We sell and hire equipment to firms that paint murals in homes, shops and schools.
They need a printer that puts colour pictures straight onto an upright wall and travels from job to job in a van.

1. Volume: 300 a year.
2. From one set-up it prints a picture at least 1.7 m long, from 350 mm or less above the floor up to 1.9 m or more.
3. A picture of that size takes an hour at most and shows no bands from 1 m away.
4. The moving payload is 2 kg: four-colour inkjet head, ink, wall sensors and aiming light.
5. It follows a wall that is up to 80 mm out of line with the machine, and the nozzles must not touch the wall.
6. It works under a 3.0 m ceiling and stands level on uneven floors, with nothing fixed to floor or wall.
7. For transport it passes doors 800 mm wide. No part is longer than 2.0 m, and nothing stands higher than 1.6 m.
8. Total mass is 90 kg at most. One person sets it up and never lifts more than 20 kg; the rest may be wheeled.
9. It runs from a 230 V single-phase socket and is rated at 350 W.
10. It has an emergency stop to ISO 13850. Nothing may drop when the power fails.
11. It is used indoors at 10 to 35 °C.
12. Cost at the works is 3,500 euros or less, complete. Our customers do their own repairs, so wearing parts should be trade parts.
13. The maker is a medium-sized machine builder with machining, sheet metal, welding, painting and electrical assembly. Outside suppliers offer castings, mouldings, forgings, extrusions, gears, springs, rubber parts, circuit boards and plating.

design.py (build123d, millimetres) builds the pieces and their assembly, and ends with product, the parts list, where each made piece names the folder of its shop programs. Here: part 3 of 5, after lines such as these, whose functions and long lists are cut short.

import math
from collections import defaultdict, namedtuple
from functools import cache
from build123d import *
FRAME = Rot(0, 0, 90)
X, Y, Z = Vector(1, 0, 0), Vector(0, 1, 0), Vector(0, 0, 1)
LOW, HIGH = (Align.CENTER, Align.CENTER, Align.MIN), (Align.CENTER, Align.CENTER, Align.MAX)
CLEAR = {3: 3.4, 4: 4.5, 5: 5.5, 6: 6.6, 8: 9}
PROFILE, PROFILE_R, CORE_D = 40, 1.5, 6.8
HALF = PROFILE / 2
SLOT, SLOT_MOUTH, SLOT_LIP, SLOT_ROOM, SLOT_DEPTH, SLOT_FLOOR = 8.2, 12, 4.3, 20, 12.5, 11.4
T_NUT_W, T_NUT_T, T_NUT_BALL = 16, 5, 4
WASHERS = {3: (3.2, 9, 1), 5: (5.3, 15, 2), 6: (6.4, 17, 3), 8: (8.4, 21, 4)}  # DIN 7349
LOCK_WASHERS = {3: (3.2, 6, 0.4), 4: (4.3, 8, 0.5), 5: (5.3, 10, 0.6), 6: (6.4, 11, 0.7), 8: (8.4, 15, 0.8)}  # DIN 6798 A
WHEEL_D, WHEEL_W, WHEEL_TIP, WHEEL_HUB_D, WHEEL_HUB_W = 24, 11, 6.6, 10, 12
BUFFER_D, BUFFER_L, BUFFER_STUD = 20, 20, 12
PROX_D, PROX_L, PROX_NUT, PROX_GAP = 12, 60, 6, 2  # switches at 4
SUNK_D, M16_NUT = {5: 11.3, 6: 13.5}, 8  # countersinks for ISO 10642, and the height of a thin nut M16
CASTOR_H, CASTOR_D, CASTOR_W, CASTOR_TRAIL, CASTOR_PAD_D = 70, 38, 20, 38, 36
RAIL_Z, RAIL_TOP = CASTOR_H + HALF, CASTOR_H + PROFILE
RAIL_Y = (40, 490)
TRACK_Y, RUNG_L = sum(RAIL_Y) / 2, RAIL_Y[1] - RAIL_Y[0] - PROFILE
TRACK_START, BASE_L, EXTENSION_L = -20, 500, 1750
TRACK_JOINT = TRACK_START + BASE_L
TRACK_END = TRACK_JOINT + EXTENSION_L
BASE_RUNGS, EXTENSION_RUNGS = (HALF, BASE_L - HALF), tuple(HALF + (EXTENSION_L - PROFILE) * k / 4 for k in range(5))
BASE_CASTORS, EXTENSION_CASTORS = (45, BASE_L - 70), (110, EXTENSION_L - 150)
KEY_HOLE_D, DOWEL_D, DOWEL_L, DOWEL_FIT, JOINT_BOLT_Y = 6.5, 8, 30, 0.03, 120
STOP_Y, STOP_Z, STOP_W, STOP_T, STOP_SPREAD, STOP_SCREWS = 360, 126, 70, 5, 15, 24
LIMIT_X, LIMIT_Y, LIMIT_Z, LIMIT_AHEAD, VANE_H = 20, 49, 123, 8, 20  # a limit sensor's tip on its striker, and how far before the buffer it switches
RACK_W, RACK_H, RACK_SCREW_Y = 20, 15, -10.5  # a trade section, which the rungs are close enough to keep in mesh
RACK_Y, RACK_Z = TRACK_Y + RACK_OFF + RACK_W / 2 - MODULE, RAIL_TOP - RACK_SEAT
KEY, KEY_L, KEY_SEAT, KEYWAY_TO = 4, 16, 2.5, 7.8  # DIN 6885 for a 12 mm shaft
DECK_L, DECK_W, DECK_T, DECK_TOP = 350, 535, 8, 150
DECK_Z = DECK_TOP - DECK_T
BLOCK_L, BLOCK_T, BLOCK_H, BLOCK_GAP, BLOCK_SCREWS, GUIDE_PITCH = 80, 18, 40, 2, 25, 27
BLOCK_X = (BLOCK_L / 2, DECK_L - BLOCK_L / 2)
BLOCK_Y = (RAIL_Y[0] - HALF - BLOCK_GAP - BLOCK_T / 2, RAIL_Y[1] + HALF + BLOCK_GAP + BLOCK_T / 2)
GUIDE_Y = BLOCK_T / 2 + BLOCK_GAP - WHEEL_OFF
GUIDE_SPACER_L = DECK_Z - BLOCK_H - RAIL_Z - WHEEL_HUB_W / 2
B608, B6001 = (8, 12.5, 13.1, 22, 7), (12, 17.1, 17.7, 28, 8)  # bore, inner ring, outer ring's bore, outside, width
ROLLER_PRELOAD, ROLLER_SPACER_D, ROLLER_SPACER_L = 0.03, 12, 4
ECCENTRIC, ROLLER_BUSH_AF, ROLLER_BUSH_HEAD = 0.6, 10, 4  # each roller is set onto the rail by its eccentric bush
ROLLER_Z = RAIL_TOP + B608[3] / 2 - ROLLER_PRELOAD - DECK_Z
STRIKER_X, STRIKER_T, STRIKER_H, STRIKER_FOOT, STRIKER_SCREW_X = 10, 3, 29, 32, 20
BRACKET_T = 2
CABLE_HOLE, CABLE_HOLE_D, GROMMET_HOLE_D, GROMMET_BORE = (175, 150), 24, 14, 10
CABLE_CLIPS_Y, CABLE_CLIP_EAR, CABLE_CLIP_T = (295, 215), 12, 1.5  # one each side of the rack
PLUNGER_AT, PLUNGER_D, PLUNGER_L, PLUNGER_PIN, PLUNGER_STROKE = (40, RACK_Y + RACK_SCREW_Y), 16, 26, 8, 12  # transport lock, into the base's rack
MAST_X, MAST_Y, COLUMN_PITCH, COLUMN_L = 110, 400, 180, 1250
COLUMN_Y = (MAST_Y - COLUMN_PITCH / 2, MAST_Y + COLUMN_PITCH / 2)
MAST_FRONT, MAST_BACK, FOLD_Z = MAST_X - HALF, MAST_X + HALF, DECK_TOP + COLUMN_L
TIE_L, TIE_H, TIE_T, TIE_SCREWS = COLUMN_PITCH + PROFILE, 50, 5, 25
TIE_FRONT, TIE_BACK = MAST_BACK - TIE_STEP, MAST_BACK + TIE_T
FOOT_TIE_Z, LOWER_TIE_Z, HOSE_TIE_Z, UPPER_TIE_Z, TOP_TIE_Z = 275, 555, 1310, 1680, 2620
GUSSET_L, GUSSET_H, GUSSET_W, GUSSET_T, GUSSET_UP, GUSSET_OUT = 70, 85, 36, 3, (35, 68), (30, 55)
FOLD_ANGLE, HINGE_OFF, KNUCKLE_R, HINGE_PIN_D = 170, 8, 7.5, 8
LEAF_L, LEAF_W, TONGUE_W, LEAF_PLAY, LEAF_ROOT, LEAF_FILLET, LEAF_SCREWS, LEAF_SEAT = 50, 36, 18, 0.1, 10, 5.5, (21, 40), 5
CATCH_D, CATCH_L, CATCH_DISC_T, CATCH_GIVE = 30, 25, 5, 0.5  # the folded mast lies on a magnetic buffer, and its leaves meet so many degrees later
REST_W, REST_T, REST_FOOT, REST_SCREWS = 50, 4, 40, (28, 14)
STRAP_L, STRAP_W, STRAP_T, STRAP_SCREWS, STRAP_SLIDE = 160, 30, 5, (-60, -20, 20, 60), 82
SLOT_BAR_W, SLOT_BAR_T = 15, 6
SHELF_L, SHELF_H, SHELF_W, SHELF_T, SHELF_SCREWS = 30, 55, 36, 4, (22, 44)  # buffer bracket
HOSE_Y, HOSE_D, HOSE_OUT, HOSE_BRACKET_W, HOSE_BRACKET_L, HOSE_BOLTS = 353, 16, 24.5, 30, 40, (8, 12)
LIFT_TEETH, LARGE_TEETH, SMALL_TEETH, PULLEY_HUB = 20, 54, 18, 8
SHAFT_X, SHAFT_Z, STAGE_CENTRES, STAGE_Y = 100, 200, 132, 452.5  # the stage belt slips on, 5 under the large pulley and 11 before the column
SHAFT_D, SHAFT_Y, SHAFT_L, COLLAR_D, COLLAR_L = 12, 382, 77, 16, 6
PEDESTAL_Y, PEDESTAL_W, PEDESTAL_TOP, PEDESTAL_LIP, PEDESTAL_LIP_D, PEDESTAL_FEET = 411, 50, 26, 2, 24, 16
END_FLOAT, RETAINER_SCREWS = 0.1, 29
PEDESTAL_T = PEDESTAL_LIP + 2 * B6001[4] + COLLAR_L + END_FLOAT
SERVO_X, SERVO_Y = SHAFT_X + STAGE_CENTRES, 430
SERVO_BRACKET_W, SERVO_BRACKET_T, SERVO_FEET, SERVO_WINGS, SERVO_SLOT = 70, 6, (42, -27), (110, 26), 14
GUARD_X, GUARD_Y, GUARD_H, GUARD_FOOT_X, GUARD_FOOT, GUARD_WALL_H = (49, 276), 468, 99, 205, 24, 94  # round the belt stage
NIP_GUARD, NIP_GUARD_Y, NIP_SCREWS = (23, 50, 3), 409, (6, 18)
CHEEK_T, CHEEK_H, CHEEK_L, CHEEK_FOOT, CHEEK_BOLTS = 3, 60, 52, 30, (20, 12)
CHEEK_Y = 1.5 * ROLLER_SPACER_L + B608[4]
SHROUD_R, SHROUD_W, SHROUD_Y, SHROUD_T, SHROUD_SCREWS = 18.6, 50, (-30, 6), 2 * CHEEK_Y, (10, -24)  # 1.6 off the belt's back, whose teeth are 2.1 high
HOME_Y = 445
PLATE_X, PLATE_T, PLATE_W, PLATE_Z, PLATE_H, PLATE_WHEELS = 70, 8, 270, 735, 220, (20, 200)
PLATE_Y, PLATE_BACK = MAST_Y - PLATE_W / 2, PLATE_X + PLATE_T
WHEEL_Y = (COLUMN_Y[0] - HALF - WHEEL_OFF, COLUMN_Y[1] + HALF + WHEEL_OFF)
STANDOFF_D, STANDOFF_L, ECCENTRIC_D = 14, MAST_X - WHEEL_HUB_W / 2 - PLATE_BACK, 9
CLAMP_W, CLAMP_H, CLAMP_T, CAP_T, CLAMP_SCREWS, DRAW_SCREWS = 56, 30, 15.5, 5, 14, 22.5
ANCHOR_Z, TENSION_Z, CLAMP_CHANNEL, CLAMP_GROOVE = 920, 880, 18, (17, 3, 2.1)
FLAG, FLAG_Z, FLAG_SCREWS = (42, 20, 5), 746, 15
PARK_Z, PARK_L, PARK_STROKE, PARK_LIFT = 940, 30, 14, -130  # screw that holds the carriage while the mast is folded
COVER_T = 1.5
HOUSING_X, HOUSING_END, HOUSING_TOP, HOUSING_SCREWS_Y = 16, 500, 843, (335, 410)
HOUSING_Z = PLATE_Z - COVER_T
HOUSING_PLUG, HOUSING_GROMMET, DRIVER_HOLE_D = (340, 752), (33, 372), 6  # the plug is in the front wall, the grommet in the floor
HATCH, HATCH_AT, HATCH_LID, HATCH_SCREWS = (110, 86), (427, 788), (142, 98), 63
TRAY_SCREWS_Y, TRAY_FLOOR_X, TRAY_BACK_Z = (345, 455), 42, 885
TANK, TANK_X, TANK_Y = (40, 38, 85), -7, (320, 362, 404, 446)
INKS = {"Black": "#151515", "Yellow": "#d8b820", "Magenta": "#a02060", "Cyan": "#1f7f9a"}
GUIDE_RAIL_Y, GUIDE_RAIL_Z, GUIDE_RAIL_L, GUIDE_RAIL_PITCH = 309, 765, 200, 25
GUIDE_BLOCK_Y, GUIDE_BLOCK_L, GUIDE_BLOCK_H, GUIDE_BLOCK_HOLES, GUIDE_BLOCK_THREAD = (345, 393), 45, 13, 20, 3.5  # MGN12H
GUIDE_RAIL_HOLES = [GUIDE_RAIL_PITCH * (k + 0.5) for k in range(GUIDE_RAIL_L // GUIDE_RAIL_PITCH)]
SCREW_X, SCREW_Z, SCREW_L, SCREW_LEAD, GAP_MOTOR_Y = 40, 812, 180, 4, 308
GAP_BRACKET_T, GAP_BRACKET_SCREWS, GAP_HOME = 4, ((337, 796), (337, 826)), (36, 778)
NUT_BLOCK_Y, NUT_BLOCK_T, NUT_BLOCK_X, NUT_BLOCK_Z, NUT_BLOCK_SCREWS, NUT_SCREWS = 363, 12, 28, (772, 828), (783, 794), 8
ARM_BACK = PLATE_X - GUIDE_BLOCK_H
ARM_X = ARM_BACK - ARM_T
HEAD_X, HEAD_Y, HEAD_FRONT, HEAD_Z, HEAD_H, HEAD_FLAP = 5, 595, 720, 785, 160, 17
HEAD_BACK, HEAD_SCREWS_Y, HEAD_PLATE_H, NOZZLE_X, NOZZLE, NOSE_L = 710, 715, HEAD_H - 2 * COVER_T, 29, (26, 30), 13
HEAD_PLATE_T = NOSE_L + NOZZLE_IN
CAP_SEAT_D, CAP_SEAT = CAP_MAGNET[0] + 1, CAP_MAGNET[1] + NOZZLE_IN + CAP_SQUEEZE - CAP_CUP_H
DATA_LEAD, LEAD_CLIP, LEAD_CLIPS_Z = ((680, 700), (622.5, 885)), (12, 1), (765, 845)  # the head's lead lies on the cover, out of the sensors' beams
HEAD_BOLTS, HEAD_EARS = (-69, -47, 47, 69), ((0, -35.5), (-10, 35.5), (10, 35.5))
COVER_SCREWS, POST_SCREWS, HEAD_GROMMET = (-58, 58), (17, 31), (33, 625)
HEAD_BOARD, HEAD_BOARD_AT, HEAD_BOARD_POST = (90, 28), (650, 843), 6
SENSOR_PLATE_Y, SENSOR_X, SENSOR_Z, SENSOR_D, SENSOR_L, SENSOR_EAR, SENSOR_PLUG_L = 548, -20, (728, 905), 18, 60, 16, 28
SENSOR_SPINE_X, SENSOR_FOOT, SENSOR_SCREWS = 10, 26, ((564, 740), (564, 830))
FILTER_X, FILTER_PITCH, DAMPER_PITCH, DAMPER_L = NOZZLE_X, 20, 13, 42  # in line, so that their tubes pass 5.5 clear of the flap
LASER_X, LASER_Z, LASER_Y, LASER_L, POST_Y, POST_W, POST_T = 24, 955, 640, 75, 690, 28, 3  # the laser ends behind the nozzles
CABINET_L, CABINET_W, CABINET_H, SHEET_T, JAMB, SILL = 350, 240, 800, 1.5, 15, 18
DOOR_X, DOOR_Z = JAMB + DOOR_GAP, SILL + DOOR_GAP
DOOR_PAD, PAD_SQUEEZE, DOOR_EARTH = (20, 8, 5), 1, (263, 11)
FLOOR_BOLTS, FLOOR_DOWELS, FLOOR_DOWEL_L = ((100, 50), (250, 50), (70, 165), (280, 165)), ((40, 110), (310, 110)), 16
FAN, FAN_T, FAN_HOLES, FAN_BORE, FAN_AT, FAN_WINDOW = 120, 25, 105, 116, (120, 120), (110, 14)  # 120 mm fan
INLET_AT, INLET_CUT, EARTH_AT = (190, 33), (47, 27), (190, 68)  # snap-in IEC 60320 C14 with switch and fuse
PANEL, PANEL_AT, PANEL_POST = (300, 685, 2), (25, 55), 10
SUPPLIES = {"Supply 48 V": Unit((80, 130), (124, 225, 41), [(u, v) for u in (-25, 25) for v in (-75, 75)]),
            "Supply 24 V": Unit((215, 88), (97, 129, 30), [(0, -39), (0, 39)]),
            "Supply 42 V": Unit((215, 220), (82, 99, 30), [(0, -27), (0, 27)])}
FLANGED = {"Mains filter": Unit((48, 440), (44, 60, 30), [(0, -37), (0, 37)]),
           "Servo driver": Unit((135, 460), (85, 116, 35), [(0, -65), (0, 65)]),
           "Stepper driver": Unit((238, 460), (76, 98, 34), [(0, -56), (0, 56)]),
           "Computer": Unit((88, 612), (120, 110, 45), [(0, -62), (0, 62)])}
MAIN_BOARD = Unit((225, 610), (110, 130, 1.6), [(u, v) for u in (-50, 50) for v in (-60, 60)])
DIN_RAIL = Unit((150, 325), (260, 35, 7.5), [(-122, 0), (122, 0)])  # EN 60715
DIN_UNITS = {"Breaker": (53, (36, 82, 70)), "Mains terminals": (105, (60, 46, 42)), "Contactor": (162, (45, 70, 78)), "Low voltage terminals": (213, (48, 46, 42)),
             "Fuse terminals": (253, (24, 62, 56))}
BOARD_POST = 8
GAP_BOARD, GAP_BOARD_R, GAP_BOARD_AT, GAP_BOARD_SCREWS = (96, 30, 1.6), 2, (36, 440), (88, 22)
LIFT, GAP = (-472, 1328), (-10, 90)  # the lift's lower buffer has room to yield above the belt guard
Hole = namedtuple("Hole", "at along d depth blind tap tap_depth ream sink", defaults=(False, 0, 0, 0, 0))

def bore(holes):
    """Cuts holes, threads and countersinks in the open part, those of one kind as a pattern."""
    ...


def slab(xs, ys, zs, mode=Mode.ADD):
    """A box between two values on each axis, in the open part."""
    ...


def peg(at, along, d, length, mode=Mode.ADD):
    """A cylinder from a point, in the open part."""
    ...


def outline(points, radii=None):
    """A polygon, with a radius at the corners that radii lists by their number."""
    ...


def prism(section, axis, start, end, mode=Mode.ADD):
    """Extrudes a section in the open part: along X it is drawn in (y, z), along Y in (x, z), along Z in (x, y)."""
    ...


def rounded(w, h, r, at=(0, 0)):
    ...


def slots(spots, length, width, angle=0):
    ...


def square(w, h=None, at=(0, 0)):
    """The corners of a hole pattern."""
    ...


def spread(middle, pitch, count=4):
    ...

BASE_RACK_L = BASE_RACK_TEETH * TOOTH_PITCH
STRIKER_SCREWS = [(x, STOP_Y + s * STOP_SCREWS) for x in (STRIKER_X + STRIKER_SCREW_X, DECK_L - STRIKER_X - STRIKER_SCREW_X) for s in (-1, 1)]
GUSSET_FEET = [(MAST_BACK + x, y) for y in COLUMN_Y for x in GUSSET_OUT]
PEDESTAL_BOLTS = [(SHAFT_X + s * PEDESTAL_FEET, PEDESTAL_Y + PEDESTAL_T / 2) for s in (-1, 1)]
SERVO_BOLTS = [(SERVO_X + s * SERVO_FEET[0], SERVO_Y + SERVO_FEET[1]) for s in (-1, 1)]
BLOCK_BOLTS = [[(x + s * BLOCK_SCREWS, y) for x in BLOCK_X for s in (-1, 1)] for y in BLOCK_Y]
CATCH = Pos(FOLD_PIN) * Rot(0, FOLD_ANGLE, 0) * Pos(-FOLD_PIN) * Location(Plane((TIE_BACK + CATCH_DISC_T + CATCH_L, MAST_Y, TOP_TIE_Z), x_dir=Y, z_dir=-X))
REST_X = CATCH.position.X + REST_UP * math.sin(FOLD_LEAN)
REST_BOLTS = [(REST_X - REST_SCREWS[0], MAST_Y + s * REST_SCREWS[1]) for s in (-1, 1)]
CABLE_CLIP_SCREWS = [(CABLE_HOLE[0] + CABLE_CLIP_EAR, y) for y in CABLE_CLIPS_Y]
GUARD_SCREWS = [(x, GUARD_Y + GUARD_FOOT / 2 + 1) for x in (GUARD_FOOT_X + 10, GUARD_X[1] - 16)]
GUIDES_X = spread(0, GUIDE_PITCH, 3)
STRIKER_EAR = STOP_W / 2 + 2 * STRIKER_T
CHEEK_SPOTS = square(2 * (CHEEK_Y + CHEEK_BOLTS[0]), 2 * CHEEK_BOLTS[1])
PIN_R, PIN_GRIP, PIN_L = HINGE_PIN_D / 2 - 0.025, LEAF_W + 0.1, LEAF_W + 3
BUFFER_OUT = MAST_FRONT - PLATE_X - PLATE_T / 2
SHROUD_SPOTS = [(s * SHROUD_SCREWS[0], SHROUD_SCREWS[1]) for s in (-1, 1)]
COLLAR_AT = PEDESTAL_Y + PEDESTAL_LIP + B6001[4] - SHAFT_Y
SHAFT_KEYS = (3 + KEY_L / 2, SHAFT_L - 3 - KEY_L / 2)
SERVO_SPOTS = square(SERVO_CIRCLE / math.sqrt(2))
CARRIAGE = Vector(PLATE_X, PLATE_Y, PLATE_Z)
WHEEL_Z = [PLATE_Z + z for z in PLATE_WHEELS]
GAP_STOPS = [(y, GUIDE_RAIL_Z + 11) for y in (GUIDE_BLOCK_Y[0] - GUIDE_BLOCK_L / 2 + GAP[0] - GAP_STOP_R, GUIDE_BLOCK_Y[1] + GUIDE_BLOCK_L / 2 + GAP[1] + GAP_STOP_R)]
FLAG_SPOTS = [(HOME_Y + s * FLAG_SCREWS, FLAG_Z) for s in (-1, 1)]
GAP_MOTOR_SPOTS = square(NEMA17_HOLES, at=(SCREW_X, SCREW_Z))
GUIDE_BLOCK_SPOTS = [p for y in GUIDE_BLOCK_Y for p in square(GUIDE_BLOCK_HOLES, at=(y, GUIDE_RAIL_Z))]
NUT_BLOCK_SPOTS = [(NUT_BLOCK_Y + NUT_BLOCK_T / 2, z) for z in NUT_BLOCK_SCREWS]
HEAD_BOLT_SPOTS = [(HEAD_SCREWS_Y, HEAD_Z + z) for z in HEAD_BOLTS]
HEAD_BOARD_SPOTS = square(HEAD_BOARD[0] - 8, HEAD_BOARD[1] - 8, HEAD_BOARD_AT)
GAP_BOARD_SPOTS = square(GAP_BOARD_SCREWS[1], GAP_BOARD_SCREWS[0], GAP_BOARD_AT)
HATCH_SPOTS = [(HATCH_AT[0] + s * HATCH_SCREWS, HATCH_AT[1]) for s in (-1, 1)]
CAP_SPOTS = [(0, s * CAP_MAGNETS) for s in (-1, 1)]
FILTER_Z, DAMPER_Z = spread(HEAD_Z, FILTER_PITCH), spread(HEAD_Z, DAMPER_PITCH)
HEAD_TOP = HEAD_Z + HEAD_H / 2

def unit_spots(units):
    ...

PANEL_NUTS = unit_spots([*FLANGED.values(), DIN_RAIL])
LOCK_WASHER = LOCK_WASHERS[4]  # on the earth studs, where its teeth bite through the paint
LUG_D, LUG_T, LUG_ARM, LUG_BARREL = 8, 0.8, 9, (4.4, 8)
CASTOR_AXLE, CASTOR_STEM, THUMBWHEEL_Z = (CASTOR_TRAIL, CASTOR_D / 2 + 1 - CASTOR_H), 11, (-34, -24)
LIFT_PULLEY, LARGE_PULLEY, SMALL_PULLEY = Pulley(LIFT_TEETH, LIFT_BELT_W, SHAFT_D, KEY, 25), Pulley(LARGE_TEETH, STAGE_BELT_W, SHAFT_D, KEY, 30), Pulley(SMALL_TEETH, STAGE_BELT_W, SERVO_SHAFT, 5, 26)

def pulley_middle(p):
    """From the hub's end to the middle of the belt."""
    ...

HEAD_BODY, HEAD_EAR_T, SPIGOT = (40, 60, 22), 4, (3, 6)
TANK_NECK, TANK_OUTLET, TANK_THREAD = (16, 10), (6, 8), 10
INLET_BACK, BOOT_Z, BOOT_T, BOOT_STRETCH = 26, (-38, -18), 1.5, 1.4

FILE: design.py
def mains_inlet():
    """IEC 60320 C14, fuse drawer and rocker in one case, with a snap tongue at each end."""
    end = INLET_CUT[0] / 2
    with BuildPart() as part:
        prism(rounded(50, 30, 3), Z, 0, 3)
        prism(rounded(*INLET_CUT, 2), Z, -INLET_BACK, 0)
        for s in (-1, 1):
            slab((s * (end - 2.7), s * end), (-6, 6), (-16, 0), Mode.SUBTRACT)
            tongue = [(end - 1.2, -16), (end, -16), (end, -7), (end + 0.7, -SHEET_T), (end, -SHEET_T), (end, -0.5), (end - 1.2, -0.5)]
            prism(outline([(s * x, z) for x, z in tongue[::s]]), Y, -5, 5)
        prism(outline([(3, -12), (15, -12), (19, -8), (19, 8), (15, 12), (3, 12)]), Z, -15, 3, Mode.SUBTRACT)
        for x, y in ((9, -7), (9, 7), (13, 0)):
            slab((x - 2, x + 2), (y - 1, y + 1), (-15, -2))
        prism(rounded(6, 24, 1, (-2, 0)), Z, 3, 3.6)
        prism(outline([(-9.5, 3), (9.5, 3), (9.5, 7), (0, 4.5), (-9.5, 4)]), X, -20, -8)
    return part.part


def inlet_boot():
    """Stretched over the back of the inlet, whose tabs are live with the switch off."""
    (w, h), (back, mouth), t = INLET_CUT, BOOT_Z, BOOT_T
    with BuildPart() as part:
        prism(rounded(w + 2 * t, h + 2 * t, 2 + t), Z, back, mouth)
        prism(rounded(w - BOOT_STRETCH, h - BOOT_STRETCH, 2), Z, back + t, mouth, Mode.SUBTRACT)
        prism(rounded(20, 11.5, 3), Z, back, back + t, Mode.SUBTRACT)
    return part.part


def fan_frame():
    with BuildPart() as part:
        prism(rounded(FAN, FAN, 6), Z, -FAN_T, 0)
        bore([Hole((0, 0, 0), -Z, FAN_BORE, FAN_T), *(Hole((*p, 0), -Z, CLEAR[4], FAN_T) for p in square(FAN_HOLES))])
        with Locations((0, 0, -1.5)):
            for angle in (0, 90):
                Box(FAN_BORE + 2, 4, 3, rotation=(0, 0, angle))
        peg((0, 0, 0), -Z, 42, 3)
        peg((0, 0, 0), -Z, 8, 15)
    return part.part


def fan_impeller():
    with BuildPart() as part:
        peg((0, 0, -3.5), -Z, 42, 20)
        with PolarLocations(37, 7), Locations((0, 0, -13.5)):
            Box(36, 26, 1.5, rotation=(38, 0, 0))
        peg((0, 0, 0), -Z, 8.2, 15.1, Mode.SUBTRACT)
    return part.part


GUARD_WIRE = 1.8


def fan_guard():
    """Six wire rings on a cross, with an eye at each corner."""
    t = GUARD_WIRE
    with BuildPart() as part:
        with BuildSketch():
            for angle in (45, -45):
                Rectangle(FAN_HOLES * math.sqrt(2), t, rotation=angle)
            with Locations(*square(FAN_HOLES)):
                Circle(4.3)
                Circle(CLEAR[4] / 2, mode=Mode.SUBTRACT)
        extrude(amount=t)
        for k in range(6):
            with Locations((0, 0, 1.3 * t)):
                Torus(FAN_BORE / 2 - 1 - 8.5 * k, t / 2)
    return part.part


def supply(unit):
    """Enclosed switching supply, screwed from behind, with its terminals under a cover at the lower end."""
    w, h, t = unit.size
    with BuildPart() as part:
        Box(w, h, t, align=LOW)
        slab((6 - w / 2, w / 2 - 6), (-h / 2, 14 - h / 2), (t - 10, t), Mode.SUBTRACT)
        slab((7 - w / 2, w / 2 - 7), (1 - h / 2, 13 - h / 2), (t - 10, t))
        prism(slots([(u, 10) for u in spread(0, 9, int(w / 11))], h / 2, 3, 90), Z, t - 1, t, Mode.SUBTRACT)
        bore(Hole((*p, 0), Z, 4, 6) for p in unit.screws)
    return part.part


def flanged(unit):
    """A cased unit on a base with two ears, and a row of sockets at each end of its face."""
    w, h, t = unit.size
    with BuildPart() as part:
        prism(rounded(w, h, 3), Z, 0, t - 6)
        prism(rounded(min(w, 50), h + 26, 3), Z, 0, 2)
        for s in (-1, 1):
            slab((5 - w / 2, w / 2 - 5), (s * (h / 2 - 14), s * (h / 2 - 4)), (t - 6, t))
        bore(Hole((*p, 0), Z, CLEAR[4], 2) for p in unit.screws)
    return part.part


SOCKET_H = 12


def bought_board(size, screws, chips, sockets):
    """chips and sockets: (x, y, width, height) of each."""
    with BuildPart() as part:
        prism(rounded(*size[:2], 2), Z, 0, size[2])
        for things, height in ((chips, 3), (sockets, SOCKET_H)):
            for x, y, w, h in things:
                slab((x - w / 2, x + w / 2), (y - h / 2, y + h / 2), (size[2], size[2] + height))
        bore(Hole((*p, 0), Z, 3.2, size[2]) for p in screws)
    return part.part


MAIN_SOCKETS = [(u, v) for v in (-56, 56) for u in spread(0, 14, 6)]


def main_board():
    return bought_board(MAIN_BOARD.size, MAIN_BOARD.screws, [(-15, 5, 28, 28), (25, 15, 20, 10), (25, -15, 14, 14)], [(*p, 12, 8) for p in MAIN_SOCKETS])


HEAD_SOCKETS = (-25, -12, 25)  # data, laser, ribbon


def head_board():
    return bought_board((*HEAD_BOARD, 1.6), square(HEAD_BOARD[0] - 8, HEAD_BOARD[1] - 8), [(6, 0, 12, 12)], [(u, 0, 11, 10) for u in HEAD_SOCKETS])


def din_rail():
    length, w, h = DIN_RAIL.size
    side = [(13.5, 0), (13.5, h - 1), (w / 2, h - 1), (w / 2, h), (12.5, h), (12.5, 1)]
    with BuildPart() as part:
        prism(outline(side + [(-y, z) for y, z in side[::-1]]), X, -length / 2, length / 2)
        bore(Hole((*p, 0), Z, CLEAR[4], 1) for p in DIN_RAIL.screws)
    return part.part


DIN_NOSE = 14


def din_unit(size):
    """Two sprung claws snap behind the rail's lips; the terminals lie on the shoulders beside the nose."""
    w, h, t = size
    rail_w, rail_h = DIN_RAIL.size[1:]
    lip, root = rail_w / 2, rail_h + 12
    claw = [(lip - 1, rail_h), (lip - 1, root), (lip, root), (lip, rail_h - 1), (lip - 0.8, rail_h - 1), (lip - 0.8, 5), (lip, 3), (lip + 1.2, 3), (lip + 1.2, root), (lip + 3.5, root), (lip + 3.5, 4)]
    side = [*claw, (h / 2, 4), (h / 2, t - DIN_NOSE), (h / 4, t - DIN_NOSE), (h / 4, t)]
    with BuildPart() as part:
        prism(outline(side + [(-y, z) for y, z in side[::-1]]), X, -w / 2, w / 2)
    return part.part


# ---------------------------------------------------------------- where each copy stands, and the order of assembly

places, bodies = defaultdict(list), defaultdict(list)
joins, joints, couples = [], [], []


def on(at, z=Z, x=None):
    return Location(Plane(at, x_dir=x, z_dir=z))


def shop(v):
    """A point or direction of the machine in the shop's frame."""
    return [round(c, 4) + 0 for c in (FRAME * Pos(v)).position]


def axis_of(place):
    return Plane(place).z_dir


class Group:
    """What is put together on the bench before it goes into the next larger group."""

    def __init__(self, name, body):
        self.name, self.body, self.steps = name, body, []

    def step(self, copies, way=None, travel=40, path=None, **words):
        moves = {"path": [shop(v) for v in path]} if path else {"from": shop(way), "travel": travel} if way else {}
        self.steps.append({"put": copies, **moves, **words})

    def set(self, piece, spots, body=None):
        names = []
        for spot in spots if isinstance(spots, list) else [spots]:
            places[piece].append(spot)
            names.append(f"{piece}-{len(places[piece])}")
        bodies[body or self.body] += names
        return names

    def put(self, piece, spots, way=None, travel=40, body=None, **words):
        names = self.set(piece, spots, body)
        self.step(names, way, travel, **words)
        return names if isinstance(spots, list) else names[0]

    def fasten(self, piece, points, way, travel=None, x=None, body=None):
        """Screws, nuts or washers that face, and come from, that way."""
        length = int(piece.rpartition("x")[2]) if "screw" in piece else 15
        return self.put(piece, [on(p, way, x) for p in points], way, travel or length + 5, body)

    def secure(self, piece, points, way, body=None):
        """Screws whose grip is too short to keep their preload, each on a lock washer."""
        m = int(piece.rpartition("M")[2].partition("x")[0])
        self.fasten(f"Lock washer M{m}", points, way, body=body)
        self.fasten(piece, [Vector(p) + way * LOCK_WASHERS[m][2] for p in points], way, body=body)

    def t_nuts(self, points, face, way, travel, m=6, body=None):
        return self.put(f"T-nut M{m}", [on(p, face, way) for p in points], way, travel, body)

    def unit(self, parts, way=None, travel=40):
        """The parts of one bought unit, each as (piece, place, body)."""
        names = [self.set(*part)[0] for part in parts]
        self.step(names, way, travel)
        return names

    def add(self, group, way=None, travel=60, **words):
        self.steps.append({"group": group.name, "steps": group.steps})
        self.step([f"@{group.name}"], way, travel, **words)


def join(kind, copies, to):
    joins.extend([copy, to, kind] for copy in ([copies] if isinstance(copies, str) else copies))


def joint(name, kind, parent, at, axis, moves=None, **words):
    joints.append({"name": name, "type": kind, "on": parent, "moves": moves or name, "at": shop(at), "axis": shop(axis), **words})


def rolling(name, parent, place, wheel, way, drive):
    """A wheel on its own axle, which its way turns."""
    joint(name, "hinge", parent, place.position, axis_of(place))
    couples.append({"follows": name, "drive": drive, "between": [wheel, way], "friction": True})


def v_wheel(group, name, place, way, drive):
    _, tyre = group.unit([("V wheel hub", place, None), ("V wheel", place, name)], axis_of(place), 20)
    rolling(name, group.body, place, tyre, way, drive)


def limit_sensor(group, tip, back, wall, x):
    """An M12 sensor through a wall, whose faces lie at those distances from its tip, with a nut on each."""
    group.put("Limit sensor", on(tip, back), back, PROX_L)
    for depth, way in zip(wall, (-back, back)):
        group.fasten("Nut M12x1", [Vector(tip) + back * depth], way, PROX_L, x)


def plug(group, at, way, piece="Circular plug", wall=BRACKET_T, x=None):
    group.put(piece, on(at, way, x), way, 25)
    group.fasten("Nut M20x1.5", [Vector(at) - way * wall], -way, 18, x)


def track_section(name, rail, start, length, rungs, castors, rack_start):
    """Two rails, with the rungs slid in between them and tightened through the key holes."""
    group = Group(f"{name} frame", "track")
    rails = group.put(rail, [Pos(start, y, RAIL_Z) for y in RAIL_Y])
    for x in sorted(rungs, key=lambda x: abs(x - length / 2)):
        rung, at = Group(f"rung at {start + x:.0f}", "track"), start + x
        rung.put("Rung", on((at, RAIL_Y[0] + HALF, RAIL_Z), Z, Y))
        rung.t_nuts([(at, RACK_Y + RACK_SCREW_Y, RAIL_TOP)], Z, Y, RUNG_L)
        for end, way in ((TRACK_START, -X), (TRACK_END, X)):
            if abs(at - end) == HALF:
                rung.t_nuts([(end, STOP_Y + s * STOP_SCREWS, RAIL_Z) for s in (-1, 1)], way, Y, RUNG_L / 2)
        for y, way in zip(RAIL_Y, (-Y, Y)):
            end_screw, lips = Group(f"rung screw at {at:.0f}, {y}", "track"), Vector(at, y, RAIL_Z) - way * (HALF - SLOT_LIP)
            end_screw.put("Button screw M8x20", on(lips + way * LOCK_WASHERS[8][2], way))
            end_screw.put("Lock washer M8", on(lips, way), -way, 25)
            rung.add(end_screw, way, 25)
        group.add(rung, X if x > length / 2 else -X, min(x, length - x) + PROFILE)
    feet = [(start + x, y, CASTOR_H) for x in castors for y in RAIL_Y]
    group.t_nuts(feet, -Z, X, length, 8)
    for x, y, z in feet:
        group.unit([("Castor body", Pos(x, y, z), None), ("Castor foot", Pos(x, y, z), None),
                    ("Castor wheel", on((x + CASTOR_AXLE[0], y, z + CASTOR_AXLE[1]), Y), None)], -Z, 20)
    group.put(f"{name.title()} rack", Pos(rack_start, RACK_Y, RACK_Z), Z)
    group.fasten("Button screw M6x25", [(start + x, RACK_Y + RACK_SCREW_Y, RACK_Z + RACK_H) for x in rungs], Z)
    return group, rails


def lay_track(machine):
    base, _ = track_section("base", "Base rail", TRACK_START, BASE_L, BASE_RUNGS, BASE_CASTORS, TRACK_JOINT - BASE_RACK_L)
    extension, rails = track_section("extension", "Extension rail", TRACK_JOINT, EXTENSION_L, EXTENSION_RUNGS, EXTENSION_CASTORS, TRACK_JOINT)
    for piece, rail, y in zip(("Dowel", "Diamond pin"), rails, RAIL_Y):
        join("press", extension.put(piece, on((TRACK_JOINT - DOWEL_L / 2, y, RAIL_Z), X, Z), -X, 20), rail)
    machine.add(base)
    machine.add(extension, X)
    bolts = lambda x: [(TRACK_JOINT + x, TRACK_Y + s * JOINT_BOLT_Y, RAIL_Z) for s in (-1, 1)]
    for way in (-1, 1):
        machine.fasten("Washer M8", bolts(way * PROFILE), X * way)
    machine.fasten("Cap screw M8x100", bolts(-PROFILE - WASHERS[8][2]), -X)
    machine.fasten("Wing nut M8", bolts(PROFILE + WASHERS[8][2]), X, 25, Y)


def fit_end_stops(machine):
    for end, way in ((TRACK_START, -1), (TRACK_END, 1)):
        group, at = Group(f"end stop at {end}", "track"), Vector(end, STOP_Y - way * STOP_SPREAD, STOP_Z)
        group.put("End stop", on((end, STOP_Y, RAIL_Z), X * way, Y * way))
        group.fasten("Buffer", [at], X * -way)
        group.fasten("Nut M6", [at + X * way * STOP_T], X * way)
        machine.add(group, X * way, 80)
        machine.fasten("Button screw M6x16", [(end + way * STOP_T, STOP_Y + s * STOP_SCREWS, RAIL_Z) for s in (-1, 1)], X * way)

def build_chassis(trolley):
    """The deck, with a roller block under each corner, a striker at each end, and the transport lock."""
    trolley.put("Deck", Pos(0, 0, DECK_Z))
    join("press", trolley.put("Deck dowel", [Pos(*p, DECK_Z) for p in FLOOR_DOWELS], Z, 15), "Deck-1")
    for k, (side, x) in enumerate((side, x) for side in (0, 1) for x in BLOCK_X):
        group, block, rail = Group(f"roller block {k + 1}", "trolley"), Pos(x, BLOCK_Y[side], DECK_Z) * Rot(0, 0, 180 * side), f"Base rail-{side + 1}"
        group.put("Roller block", block)
        for n, u in enumerate(GUIDES_X):
            below = lambda depth: block * on((u, GUIDE_Y, -BLOCK_H - depth), -Z)
            group.put("Guide spacer", below(0), -Z, 10)
            v_wheel(group, f"guide wheel {3 * k + n + 1}", below(GUIDE_SPACER_L + WHEEL_HUB_W / 2), rail, "travel")
            group.put("Cap screw M5x25", below(GUIDE_SPACER_L + WHEEL_HUB_W), -Z, 30)
        inward = lambda depth, off=0, x=X: block * on((off, BLOCK_T / 2 + depth, ROLLER_Z), Y, x)
        way, seat, name = axis_of(inward(0)), inward(ROLLER_SPACER_L, x=-Z), f"roller {k + 1}"
        group.put("Roller spacer", inward(0), way, 10)
        _, outer = group.unit([("608 inner ring", seat, None), ("608 outer ring", seat, name)], way, 15)
        rolling(name, "trolley", seat, outer, rail, "travel")
        group.put("Roller bush", inward(ROLLER_SPACER_L + B608[4]), way, 15)
        group.put("Cap screw M5x25", inward(ROLLER_SPACER_L + B608[4] + ROLLER_BUSH_HEAD, ECCENTRIC), way, 30)
        trolley.add(group, -Z)
    trolley.fasten("Sunk screw M6x20", [(*p, DECK_TOP) for p in BLOCK_BOLTS[0]], Z)
    trolley.fasten("Washer M6", [(*p, DECK_TOP) for p in BLOCK_BOLTS[1]], Z)
    trolley.fasten("Button screw M6x20", [(*p, DECK_TOP + WASHERS[6][2]) for p in BLOCK_BOLTS[1]], Z)
    trolley.put("Striker", [Pos(STRIKER_X, STOP_Y, DECK_Z), Pos(DECK_L - STRIKER_X, STOP_Y, DECK_Z) * Rot(0, 0, 180)], -Z)
    trolley.secure("Button screw M5x10", [(*p, DECK_Z - STRIKER_T) for p in STRIKER_SCREWS], -Z)
    for tip, way in zip(LIMIT_TIPS, (Y, -Y)):
        limit_sensor(trolley, tip, way, (LIMIT_Y - STRIKER_EAR, LIMIT_Y - STRIKER_EAR + STRIKER_T), X)
    trolley.put("Cable clip", [on((CABLE_HOLE[0], y, DECK_Z), -Z, X) for y in CABLE_CLIPS_Y], -Z, 10)
    trolley.fasten("Button screw M4x8", [(*p, DECK_Z - CABLE_CLIP_T) for p in CABLE_CLIP_SCREWS], -Z)
    lock = Group("transport lock", "trolley")
    lock.unit([("Plunger", Pos(PLUNGER_END), None), ("Plunger pin", Pos(PLUNGER_END), "transport lock")])
    lock.fasten("Nut M16x1.5", [(*PLUNGER_AT, DECK_TOP + M16_NUT)], -Z, PLUNGER_L + 5, X)
    trolley.add(lock, Z, 30)
    trolley.fasten("Nut M16x1.5", [(*PLUNGER_AT, DECK_Z)], -Z, x=X)


PLUNGER_END = Vector(*PLUNGER_AT, DECK_TOP + M16_NUT - PLUNGER_L)
LIMIT_TIPS = [Vector(STRIKER_X + LIMIT_X, STOP_Y - LIMIT_Y, LIMIT_Z), Vector(DECK_L - STRIKER_X - LIMIT_X, STOP_Y + LIMIT_Y, LIMIT_Z)]
HOME_TIP = Vector(PLATE_BACK + FLAG[2] + PROX_GAP, HOME_Y, FOOT_TIE_Z)
INNER_FACES = [(COLUMN_Y[0] + HALF, Y), (COLUMN_Y[1] - HALF, -Y)]
SHELF_Z, SHELF_PLUGS = HOSE_TIE_Z - TIE_H / 2, (TIE_FRONT - HOSE_OUT, TIE_BACK + HOSE_OUT)


def mast_half(name, body, column, foot, ties, leaf_piece, way, more=()):
    """Two columns with their ties, hinge leaves, strap stops and one buffer. way points from the fold into this half."""
    group = Group(name, body)
    group.put(column, [on((MAST_X, y, foot), X, Z) for y in COLUMN_Y])
    tie_spots = [(y, z + s * TIE_SCREWS / 2) for _, z in ties for s in (-1, 1) for y in COLUMN_Y]
    leaf_spots = [(y, FOLD_Z + way * s) for s in LEAF_SCREWS for y in COLUMN_Y]
    group.t_nuts([(MAST_BACK, *p) for p in (*tie_spots, *leaf_spots, *more)], X, Z * -way, COLUMN_L)
    for piece, z in ties:
        group.put(piece, on((MAST_BACK, MAST_Y, z), X, Y), X)
    group.fasten("Button screw M6x16", [(TIE_BACK, *p) for p in tie_spots], X)
    group.put(leaf_piece, [on((MAST_BACK + HINGE_OFF, y, FOLD_Z), Y * way, Z * way) for y in COLUMN_Y], X)
    group.fasten("Button screw M6x16", [(MAST_BACK + LEAF_SEAT, *p) for p in leaf_spots], X)
    stop_z = FOLD_Z + way * (STRAP_L / 2 + 8) + STRAP_SLIDE * (way > 0)
    for y, face in INNER_FACES:
        strap_stops.append(group.t_nuts([(MAST_X, y, stop_z)], face, Z * -way, STRAP_L + 40)[0])
        group.fasten("Set screw M6x10", [Vector(MAST_X, y, stop_z) - face * (SLOT_DEPTH - 10)], face)
    shelf = Vector(MAST_FRONT, COLUMN_Y[0], (PLATE_Z + PLATE_H + LIFT[1] if way > 0 else HOUSING_Z + LIFT[0]) + way * BUFFER_L)
    group.t_nuts([shelf + Z * way * z for z in SHELF_SCREWS], -X, Z * way, COLUMN_L / 2)
    group.put("Buffer bracket", on(shelf, Z * -way, -X), -X)
    group.fasten("Button screw M6x14", [shelf + Z * way * z - X * SHELF_T for z in SHELF_SCREWS], -X)
    lift_buffers.append(group.fasten("Buffer", [shelf - X * BUFFER_OUT], Z * -way)[0])
    group.fasten("Nut M6", [shelf - X * BUFFER_OUT + Z * way * SHELF_T], Z * way, 10, Y)
    return group


strap_stops, lift_buffers = [], []


def stand_lower_mast(trolley):
    gusset_spots = [(y, DECK_TOP + z) for z in GUSSET_UP for y in COLUMN_Y]
    mast = mast_half("lower mast", "trolley", "Lower column", DECK_TOP, [("Foot tie", FOOT_TIE_Z), ("Tie", LOWER_TIE_Z), ("Hose tie", HOSE_TIE_Z)], "Fork leaf", -1, gusset_spots)
    rest = Vector(MAST_FRONT, COLUMN_Y[1], PARK_Z + PARK_LIFT - 3 - T_NUT_W / 2)  # the parking screw lies on this nut
    mast.t_nuts([rest], -X, Z, COLUMN_L)
    mast.fasten("Set screw M6x10", [rest + X * (SLOT_DEPTH - 10)], -X)
    mast.put("Gusset", [Pos(MAST_BACK, y, DECK_TOP) for y in COLUMN_Y], X)
    mast.fasten("Button screw M6x12", [(MAST_BACK + GUSSET_T, *p) for p in gusset_spots], X)
    limit_sensor(mast, HOME_TIP, X, (TIE_FRONT - HOME_TIP.X, TIE_BACK - HOME_TIP.X), Y)
    mast.put("Hose bracket", Pos(TIE_FRONT, HOSE_Y, SHELF_Z) * Rot(0, 0, 180), -X)
    mast.put("Hose bracket", Pos(TIE_BACK, HOSE_Y, SHELF_Z), X)
    bolts = lambda x: [(x, HOSE_Y + s * HOSE_BOLTS[0], HOSE_TIE_Z + HOSE_BOLTS[1]) for s in (-1, 1)]
    mast.fasten("Cap screw M5x20", bolts(TIE_BACK + BRACKET_T), X)
    mast.fasten("Lock nut M5", bolts(TIE_FRONT - BRACKET_T), -X, x=Z)
    for x in SHELF_PLUGS:
        plug(mast, (x, HOSE_Y, SHELF_Z), -Z, x=X)
    trolley.add(mast, Z)
    trolley.fasten("Cap screw M8x30", [(MAST_X, y, DECK_Z) for y in COLUMN_Y], -Z)
    trolley.secure("Button screw M6x12", [(*p, DECK_TOP + GUSSET_T) for p in GUSSET_FEET], Z)


def fit_pulley(group, piece, kind, x, y, way, body):
    """A pulley with the middle of its belt at y, its hub toward -y, and its set screw."""
    place = on((x, y - pulley_middle(kind), SHAFT_Z), Y, -X)
    group.put(piece, place, way, 30, body)
    grub = place * on((0, kind.bore / 2 - 0.01 + 6, PULLEY_HUB / 2), Y)
    group.put("Set screw M4x6", grub, axis_of(grub), 12, body)


def fit_lift_drive(trolley):
    shaft, along = Group("jackshaft", "jackshaft"), lambda y: on((SHAFT_X, y, SHAFT_Z), Y, -X)
    shaft.put("Jackshaft", along(SHAFT_Y))
    for y, way in ((COLLAR_AT - B6001[4], -Y), (COLLAR_AT + COLLAR_L, Y)):
        inner, _ = shaft.unit([("6001 inner ring", along(SHAFT_Y + y), None), ("6001 outer ring", along(SHAFT_Y + y), "trolley")], way, 45)
        join("press", inner, "Jackshaft-1")
    group = Group("pedestal", "trolley")
    group.put("Pedestal", along(PEDESTAL_Y))
    group.add(shaft, Y)
    group.put("Retainer", along(PEDESTAL_Y + PEDESTAL_T), Y)
    group.secure("Button screw M3x8", [(x, PEDESTAL_Y + PEDESTAL_T + BRACKET_T, z) for x, z in square(RETAINER_SCREWS, at=(SHAFT_X, SHAFT_Z))], Y)
    group.put("Key", [on((SHAFT_X - SHAFT_D / 2 + KEY_SEAT, SHAFT_Y + y, SHAFT_Z), -X, Y) for y in SHAFT_KEYS], -X, 10, "jackshaft")
    fit_pulley(group, "Lift pulley", LIFT_PULLEY, SHAFT_X, MAST_Y, -Y, "jackshaft")
    fit_pulley(group, "Large pulley", LARGE_PULLEY, SHAFT_X, STAGE_Y, Y, "jackshaft")
    group.put("Belt shroud", along(PEDESTAL_Y - SHROUD_T), -Y)
    group.fasten("Cap screw M4x35", [(SHAFT_X + u, PEDESTAL_Y - SHROUD_T, SHAFT_Z + v) for u, v in SHROUD_SPOTS], -Y)
    group.put("Nip guard", Pos(SHAFT_X, NIP_GUARD_Y, SHAFT_Z + PEDESTAL_TOP), Z)
    group.secure("Button screw M4x10", [(SHAFT_X, PEDESTAL_Y + y, SHAFT_Z + PEDESTAL_TOP + NIP_GUARD[2]) for y in NIP_SCREWS], Z)
    trolley.add(group, -X, 200)
    trolley.fasten("Cap screw M6x20", [(*p, DECK_Z) for p in PEDESTAL_BOLTS], -Z)

    group, face = Group("servo", "trolley"), on((SERVO_X, SERVO_Y, SHAFT_Z), Y, -X)
    group.put("Servo bracket", Pos(SERVO_X, SERVO_Y, DECK_TOP))
    group.unit([("Lift servo", face, None), ("Lift servo shaft", face, "servo shaft")], -Y)
    group.fasten("Cap screw M5x14", [(SERVO_X + u, SERVO_Y - 8, SHAFT_Z + v) for u, v in SERVO_SPOTS], -Y)
    fit_pulley(group, "Small pulley", SMALL_PULLEY, SERVO_X, STAGE_Y, Y, "servo shaft")
    trolley.add(group, Z, 100)
    trolley.put("Stage belt", on((SHAFT_X, STAGE_Y, SHAFT_Z), Y, X), in_place="threaded")  # endless, and slipped over the pulleys with the servo slid in
    trolley.fasten("Washer M6", [(*p, DECK_TOP + SERVO_BRACKET_T) for p in SERVO_BOLTS], Z)
    trolley.fasten("Cap screw M6x18", [(*p, DECK_TOP + SERVO_BRACKET_T + WASHERS[6][2]) for p in SERVO_BOLTS], Z)
    trolley.put("Belt guard", Pos(0, GUARD_Y, DECK_TOP), X, DECK_L - GUARD_X[0] + 10)
    trolley.secure("Button screw M5x10", [(*p, DECK_TOP + BRACKET_T) for p in GUARD_SCREWS], Z)


def fit_fold_rest(trolley):
    group, way = Group("fold rest", "trolley"), axis_of(CATCH)
    group.put("Fold rest", Pos(REST_X, MAST_Y, DECK_TOP))
    group.put("Mast catch", CATCH, way, 20)
    group.fasten("Nut M6", [CATCH.position - way * REST_T], -way, x=Y)
    trolley.add(group, Z)
    trolley.secure("Button screw M6x12", [(*p, DECK_TOP + REST_T) for p in REST_BOLTS], Z)


DATA_RUN = [Vector(HEAD_X - LEAD_CLIP[1] - 2, *p) for p in DATA_LEAD]
DATA_WAY = (DATA_RUN[1] - DATA_RUN[0]).normalized()
DAMPER_Y = HEAD_BACK - HEAD_BODY[2]
SENSOR_FRONT = SENSOR_PLATE_Y + 40
HEAD_BOARD_X = ARM_X - HEAD_BOARD_POST


def build_head():
    """Everything that the gap slide carries, on its arm."""
    arm, nozzles, datum = Group("head", "head"), Group("print head", "head"), on((NOZZLE_X, HEAD_BACK + HEAD_PLATE_T, HEAD_Z), -Y, X)
    arm.put("Slide arm", Pos(CARRIAGE))
    nozzles.put("Head plate", datum)
    nozzles.fasten("Sunk screw M5x10", [(datum * Pos(*p, CAP_SEAT)).position for p in CAP_SPOTS], Y)
    nozzles.put("Print head", datum * Pos(0, 0, HEAD_PLATE_T), -Y)
    nozzles.fasten("Cap screw M3x10", [(NOZZLE_X + u, HEAD_BACK - HEAD_EAR_T, HEAD_Z + v) for u, v in HEAD_EARS], -Y)
    join("press", nozzles.put("Damper", [Pos(NOZZLE_X, DAMPER_Y, z) * Rot(0, 0, 180) for z in DAMPER_Z], -Y, 15), "Print head-1")
    arm.add(nozzles, -X)
    arm.fasten("Cap screw M4x12", [(ARM_BACK, *p) for p in HEAD_BOLT_SPOTS], X)
    arm.fasten("Board spacer", [(ARM_X, *p) for p in HEAD_BOARD_SPOTS], -X)
    arm.put("Head board", on((HEAD_BOARD_X, *HEAD_BOARD_AT), -X, Y), -X, 60)
    arm.fasten("Button screw M3x12", [(HEAD_BOARD_X - 1.6, *p) for p in HEAD_BOARD_SPOTS], -X)

    cover = Group("head cover", "head")
    cover.put("Head cover", Pos(HEAD_X, HEAD_Y, HEAD_Z))
    join("snap", cover.put("Grommet", on((*HEAD_GROMMET, HEAD_TOP), -Z), Z, 10), "Head cover-1")
    clips = [DATA_RUN[0] + DATA_WAY * (z - DATA_RUN[0].Z) / DATA_WAY.Z for z in LEAD_CLIPS_Z]
    join("glue", cover.put("Lead clip", [on((HEAD_X, p.Y, p.Z), -X, X.cross(DATA_WAY)) for p in clips], -X, 10), "Head cover-1")
    arm.add(cover, -X)
    arm.secure("Button screw M3x8", [(HEAD_X, HEAD_SCREWS_Y, HEAD_Z + z) for z in COVER_SCREWS], -X)
    arm.put("Laser post", Pos(LASER_X, POST_Y, HEAD_TOP), Z)
    arm.fasten("Button screw M3x10", [(x, HEAD_SCREWS_Y, HEAD_TOP + POST_T) for x in POST_SCREWS], Z)
    arm.put("Laser", on((LASER_X, LASER_Y + LASER_L, LASER_Z), -Y), -Y, LASER_L)
    for y, way in ((POST_Y, -Y), (POST_Y + POST_T, Y)):
        arm.fasten("Laser nut", [(LASER_X, y, LASER_Z)], way, 60, Z)

    spine, sensors = Group("sensor plate", "head"), lambda y: [(SENSOR_X, y, z) for z in SENSOR_Z]
    spine.put("Sensor plate", Pos(ARM_X, SENSOR_PLATE_Y, HEAD_Z))
    spine.fasten("Distance sensor", sensors(SENSOR_FRONT), -Y, SENSOR_L)
    for y, way in ((SENSOR_PLATE_Y, -Y), (SENSOR_PLATE_Y + BRACKET_T, Y)):
        spine.fasten("Sensor nut", sensors(y), way, 45, Z)
    spine.fasten("Sensor plug", sensors(SENSOR_FRONT - SENSOR_L), -Y)
    arm.add(spine, -X)
    arm.secure("Button screw M4x8", [(ARM_X - BRACKET_T, *p) for p in SENSOR_SCREWS], -X)
    arm.put("Ink filter", [on((FILTER_X, SENSOR_PLATE_Y + BRACKET_T, z), Y) for z in FILTER_Z], -X)
    arm.fasten("Nut M6", [(FILTER_X, SENSOR_PLATE_Y, z) for z in FILTER_Z], -Y)
    return arm


GAP_HOME_TIP = Vector(GAP_HOME[0], NUT_BLOCK_Y + GAP[0] - PROX_GAP, GAP_HOME[1])
GAP_BOARD_TOP = HOUSING_Z + BOARD_POST + GAP_BOARD[2]
TRAY_FLOOR = HOUSING_TOP + COVER_T


def build_screw_drive():
    group, face = Group("screw drive", "carriage"), on((SCREW_X, GAP_MOTOR_Y, SCREW_Z), Y, -X)
    seat = on((SCREW_X, NUT_BLOCK_Y, SCREW_Z), Y, -X)
    group.put("Gap bracket", Pos(CARRIAGE))
    group.unit([("Gap motor", face, None), ("Lead screw", face, "lead screw"), ("Lead nut", seat, "head")], -Y, SCREW_L)
    group.fasten("Button screw M3x8", [(x, GAP_MOTOR_Y + GAP_BRACKET_T, z) for x, z in GAP_MOTOR_SPOTS], Y)
    limit_sensor(group, GAP_HOME_TIP, -Y, (GAP_HOME_TIP.Y - GAP_MOTOR_Y - GAP_BRACKET_T, GAP_HOME_TIP.Y - GAP_MOTOR_Y), X)
    group.put("Nut block", seat, Y, SCREW_L, "head")
    group.fasten("Cap screw M3x16", [(SCREW_X, NUT_BLOCK_Y + NUT_BLOCK_T, SCREW_Z + s * NUT_SCREWS) for s in (-1, 1)], Y, body="head")
    return group


def build_housing():
    group = Group("housing", "carriage")
    group.put("Housing", Pos(CARRIAGE))
    join("press", group.fasten("Clinch nut M4", [(TRAY_FLOOR_X, y, HOUSING_TOP - COVER_T) for y in TRAY_SCREWS_Y], -Z), "Housing-1")
    join("press", group.put("Standoff M3x8", [Pos(*p, HOUSING_Z) for p in GAP_BOARD_SPOTS], -Z, 12), "Housing-1")
    join("snap", group.put("Grommet", Pos(*HOUSING_GROMMET, HOUSING_Z), -Z, 10), "Housing-1")
    join("press", group.fasten("Clinch nut M4", [(HOUSING_X + COVER_T, *p) for p in HATCH_SPOTS], X), "Housing-1")
    plug(group, (HOUSING_X, *HOUSING_PLUG), -X, "Elbow plug", COVER_T, Y)
    group.put("Gap board", on((*GAP_BOARD_AT, HOUSING_Z + BOARD_POST), Z, Y), path=[Z * 5, X * 60])
    group.fasten("Cap screw M3x6", [(*p, GAP_BOARD_TOP) for p in GAP_BOARD_SPOTS], Z)
    return group


def build_carriage():
    group = Group("carriage", "carriage")
    group.put("Carriage plate", Pos(CARRIAGE))
    behind = lambda x, y, z: on((PLATE_BACK + x, y, z), X, -Z)
    for k, (side, z) in enumerate((side, z) for side in (0, 1) for z in WHEEL_Z):
        y = WHEEL_Y[side]
        group.put(*(("Eccentric bush", behind(0, y, z + ECCENTRIC)) if side else ("Wheel standoff", behind(0, y, z))), X)
        v_wheel(group, f"lift wheel {k + 1}", behind(STANDOFF_L + WHEEL_HUB_W / 2, y, z), f"Lower column-{side + 1}", "lift")
        group.put("Cap screw M5x55" if side else "Cap screw M5x45", behind(STANDOFF_L + WHEEL_HUB_W, y, z), X, 60)
    group.fasten("Washer M5", [(PLATE_X, WHEEL_Y[1], z) for z in WHEEL_Z], -X)
    group.fasten("Lock nut M5", [(PLATE_X - WASHERS[5][2], WHEEL_Y[1], z) for z in WHEEL_Z], -X)
    group.put("Home flag", on((PLATE_BACK, HOME_Y, FLAG_Z), X, Y), X)
    group.fasten("Button screw M4x12", [(PLATE_BACK + FLAG[2], *p) for p in FLAG_SPOTS], X)

    clamp = lambda x, z: on((PLATE_BACK + x, MAST_Y, z), X, Y)
    screws = lambda z: [(PLATE_BACK + CAP_T + CLAMP_T, MAST_Y + s * CLAMP_SCREWS, z) for s in (-1, 1)]
    draw = lambda z: [(PLATE_BACK + CAP_T + CLAMP_T / 2, MAST_Y + s * DRAW_SCREWS, ANCHOR_Z + z) for s in (-1, 1)]
    tensioner = Group("tension block", "carriage")
    for owner, name, z, length in ((group, "Anchor", ANCHOR_Z, 30), (tensioner, "Tension", TENSION_Z, 20)):
        owner.put(f"{name} cap", clamp(0, z), X)
        owner.put(f"{name} block", clamp(CAP_T, z), X)
        owner.fasten(f"Cap screw M5x{length}", screws(z), X)
    group.fasten("Cap screw M5x50", draw(CLAMP_H / 2), Z)
    group.fasten("Nut M5", draw(-CLAMP_H / 2), -Z, 30)  # locks the draw screws once the belt is tight
    group.add(tensioner, -Z, 25)

    on_rail = lambda y: on((PLATE_X, y, GUIDE_RAIL_Z), -X, Y)
    group.put("Guide rail", on_rail(GUIDE_RAIL_Y), -X)
    group.fasten("Cap screw M3x10", [(PLATE_X - 3.5, GUIDE_RAIL_Y + y, GUIDE_RAIL_Z) for y in GUIDE_RAIL_HOLES], -X)
    group.put("Guide block", [on_rail(y) for y in GUIDE_BLOCK_Y], -Y, 130, "head")
    gap_stops.extend(group.fasten("Cap screw M5x8", [(PLATE_X, *p) for p in GAP_STOPS], -X))
    group.add(build_head(), -X)
    group.fasten("Washer M3", [(ARM_X, *p) for p in GUIDE_BLOCK_SPOTS], -X, body="head")
    group.fasten("Cap screw M3x10", [(ARM_X - WASHERS[3][2], *p) for p in GUIDE_BLOCK_SPOTS], -X, body="head")
    group.add(build_screw_drive(), Z, 200)
    group.fasten("Button screw M4x12", [(PLATE_BACK, *p) for p in GAP_BRACKET_SCREWS], X)
    group.fasten("Cap screw M4x30", [(NUT_BLOCK_X, *p) for p in NUT_BLOCK_SPOTS], -X, body="head")
    group.add(build_housing(), -X, 75)
    group.secure("Button screw M4x10", [(PLATE_X + PLATE_T / 2, y, HOUSING_Z) for y in HOUSING_SCREWS_Y], -Z)
    group.put("Hatch lid", on((HOUSING_X, *HATCH_AT), -X, Y), -X, 20)
    group.secure("Button screw M4x6", [(HOUSING_X - COVER_T, *p) for p in HATCH_SPOTS], -X)

    group.put("Ink tray", Pos(CARRIAGE), -X, 80)
    group.secure("Button screw M4x8", [(TRAY_FLOOR_X, y, TRAY_FLOOR) for y in TRAY_SCREWS_Y], Z)
    group.secure("Button screw M4x8", [(PLATE_X - COVER_T, y, TRAY_BACK_Z) for y in TRAY_SCREWS_Y], -X)
    group.put("Ink tank", [Pos(TANK_X, y, TRAY_FLOOR) for y in TANK_Y], Z, 70)
    group.fasten("Button screw M4x10", [(TANK_X, y, HOUSING_TOP) for y in TANK_Y], -Z)
    for ink, y in zip(INKS, TANK_Y):
        group.put(f"{ink} cap", Pos(TANK_X, y, TRAY_FLOOR + TANK[2] + TANK_NECK[1]), Z, 15)
    group.put("Parking screw", on(PARK_AT, -X), -X, PARK_L + 5, "parking screw")
    return group


gap_stops = []
PARK_AT = Vector(PLATE_X - PARK_STROKE, COLUMN_Y[1], PARK_Z)
STRAPS = ("near strap", "far strap")


def raise_upper_mast(trolley):
    mast = mast_half("upper mast", "upper mast", "Upper column", FOLD_Z, [("Tie", UPPER_TIE_Z), ("Top tie", TOP_TIE_Z)], "Tongue leaf", 1)
    across = lambda y: on((SHAFT_X, MAST_Y + y, TOP_TIE_Z), Y, X)
    idler = Group("idler", "upper mast")
    idler.put("Idler", across(0), body="idler")
    for y, way in ((-ROLLER_SPACER_L / 2 - B608[4], -Y), (ROLLER_SPACER_L / 2, Y)):
        _, outer = idler.unit([("608 inner ring", across(y), None), ("608 outer ring", across(y), "idler")], way, 15)
        join("press", outer, "Idler-1")
        if y < 0:
            idler.put("Roller spacer", across(-ROLLER_SPACER_L / 2), Y, 20)
    fork = Group("idler fork", "upper mast")
    fork.put("Idler cheek", Pos(TIE_FRONT, MAST_Y - CHEEK_Y, TOP_TIE_Z) * Rot(180, 0, 0))
    fork.fasten("Cap screw M8x45", [(SHAFT_X, MAST_Y - CHEEK_Y - CHEEK_T, TOP_TIE_Z)], -Y)
    fork.put("Roller spacer", across(-CHEEK_Y), Y, 50)
    fork.add(idler, Y)
    fork.put("Roller spacer", across(CHEEK_Y - ROLLER_SPACER_L), Y, 25)
    fork.put("Belt shroud", across(-CHEEK_Y), Y)
    fork.put("Idler cheek", Pos(TIE_FRONT, MAST_Y + CHEEK_Y, TOP_TIE_Z), Y)
    fork.fasten("Lock nut M8", [(SHAFT_X, MAST_Y + CHEEK_Y + CHEEK_T, TOP_TIE_Z)], Y, 20)
    shroud = lambda s: [(SHAFT_X + u, MAST_Y + s * (CHEEK_Y + CHEEK_T), TOP_TIE_Z - v) for u, v in SHROUD_SPOTS]
    fork.fasten("Cap screw M4x40", shroud(-1), -Y)
    fork.fasten("Lock nut M4", shroud(1), Y, x=Z)
    mast.add(fork, -X)
    bolts = lambda x: [(x, MAST_Y + u, TOP_TIE_Z + v) for u, v in CHEEK_SPOTS]
    mast.fasten("Cap screw M5x20", bolts(TIE_FRONT - CHEEK_T), -X)
    mast.fasten("Lock nut M5", bolts(TIE_BACK), X)
    mast.fasten("Catch disc", [(TIE_BACK, MAST_Y, TOP_TIE_Z)], X)
    mast.fasten("Sunk screw M6x12", [(TIE_BACK + CATCH_DISC_T, MAST_Y, TOP_TIE_Z)], X)

    for body, (y, face) in zip(STRAPS, INNER_FACES):
        trolley.put("Slot bar", on(Vector(MAST_X, y, FOLD_Z) - face * (SLOT_LIP + SLOT_BAR_T), face, Z), Z, STRAP_L, body)
    trolley.add(mast, Z, STRAP_L)
    for y in COLUMN_Y:
        pin = on((MAST_BACK + HINGE_OFF, y - LEAF_W / 2, FOLD_Z), Y, -X)
        name = trolley.put("Hinge pin", pin, -Y, 45)
        join("snap", trolley.put("E-clip", pin * Pos(0, 0, PIN_GRIP + 0.05), X, 15), name)
    for body, (y, face) in zip(STRAPS, INNER_FACES):
        trolley.put("Fold strap", on((MAST_X, y, FOLD_Z), face, Z), -X, 50, body)
        trolley.fasten("Cap screw M6x16", [Vector(MAST_X, y, FOLD_Z + z) + face * STRAP_T for z in STRAP_SCREWS], face, body=body)
    trolley.put("Lift belt", on((SHAFT_X, MAST_Y, SHAFT_Z), Y, Z), in_place="threaded")


PANEL_Y = CABINET_W - PANEL_POST - PANEL[2]


def panel(u, v, out=0):
    """A point in front of the back plate."""
    return Vector(PANEL_AT[0] + u, PANEL_Y - out, DECK_TOP + PANEL_AT[1] + v)


def cab(x, y, z):
    return Vector(x, y, DECK_TOP + z)


def wire_back_plate():
    group, facing = Group("back plate", "trolley"), lambda at, out=0: on(panel(*at, out), -Y, X)
    group.put("Back plate", facing((0, 0), -PANEL[2]))
    join("press", group.put("Standoff M3x8", [facing(p, -PANEL[2]) for p in unit_spots([MAIN_BOARD])], Y, 12), "Back plate-1")
    join("press", group.fasten("Clinch nut M4", [panel(*p, -PANEL[2]) for p in PANEL_NUTS], Y), "Back plate-1")
    for name, unit in {**SUPPLIES, **FLANGED, "DIN rail": DIN_RAIL}.items():
        group.put(name, facing(unit.at), -Y)
    group.secure("Button screw M4x8", [panel(*p, -PANEL[2]) for p in unit_spots(SUPPLIES.values())], Y)
    group.secure("Button screw M4x8", [*(panel(*p, 2) for p in unit_spots(FLANGED.values())), *(panel(*p, 1) for p in unit_spots([DIN_RAIL]))], -Y)
    group.put("Main board", facing(MAIN_BOARD.at, BOARD_POST - PANEL[2]), -Y)
    group.fasten("Cap screw M3x6", [panel(*p, BOARD_POST - PANEL[2] + MAIN_BOARD.size[2]) for p in unit_spots([MAIN_BOARD])], -Y)
    for name, (u, _) in DIN_UNITS.items():
        join("snap", group.put(name, facing((u, DIN_RAIL.at[1])), -Y), "DIN rail-1")
    return group


# Earth lugs of the inlet, the terminals and the door on the wall's stud, and the door lead's other end on the door's own
LUGS_X = SHEET_T + LOCK_WASHER[2] + 3.2
STUD_LUGS = [on(cab(LUGS_X + k * LUG_T, *EARTH_AT), X, way) for k, way in enumerate((-Z, Z, -Y))]
LUGS_END = LUGS_X + len(STUD_LUGS) * LUG_T
DOOR_STUD = cab(*DOOR_EARTH, DOOR_Z)
DOOR_LUG = on(DOOR_STUD + Z * (SHEET_T + LOCK_WASHER[2]), Z, -X)
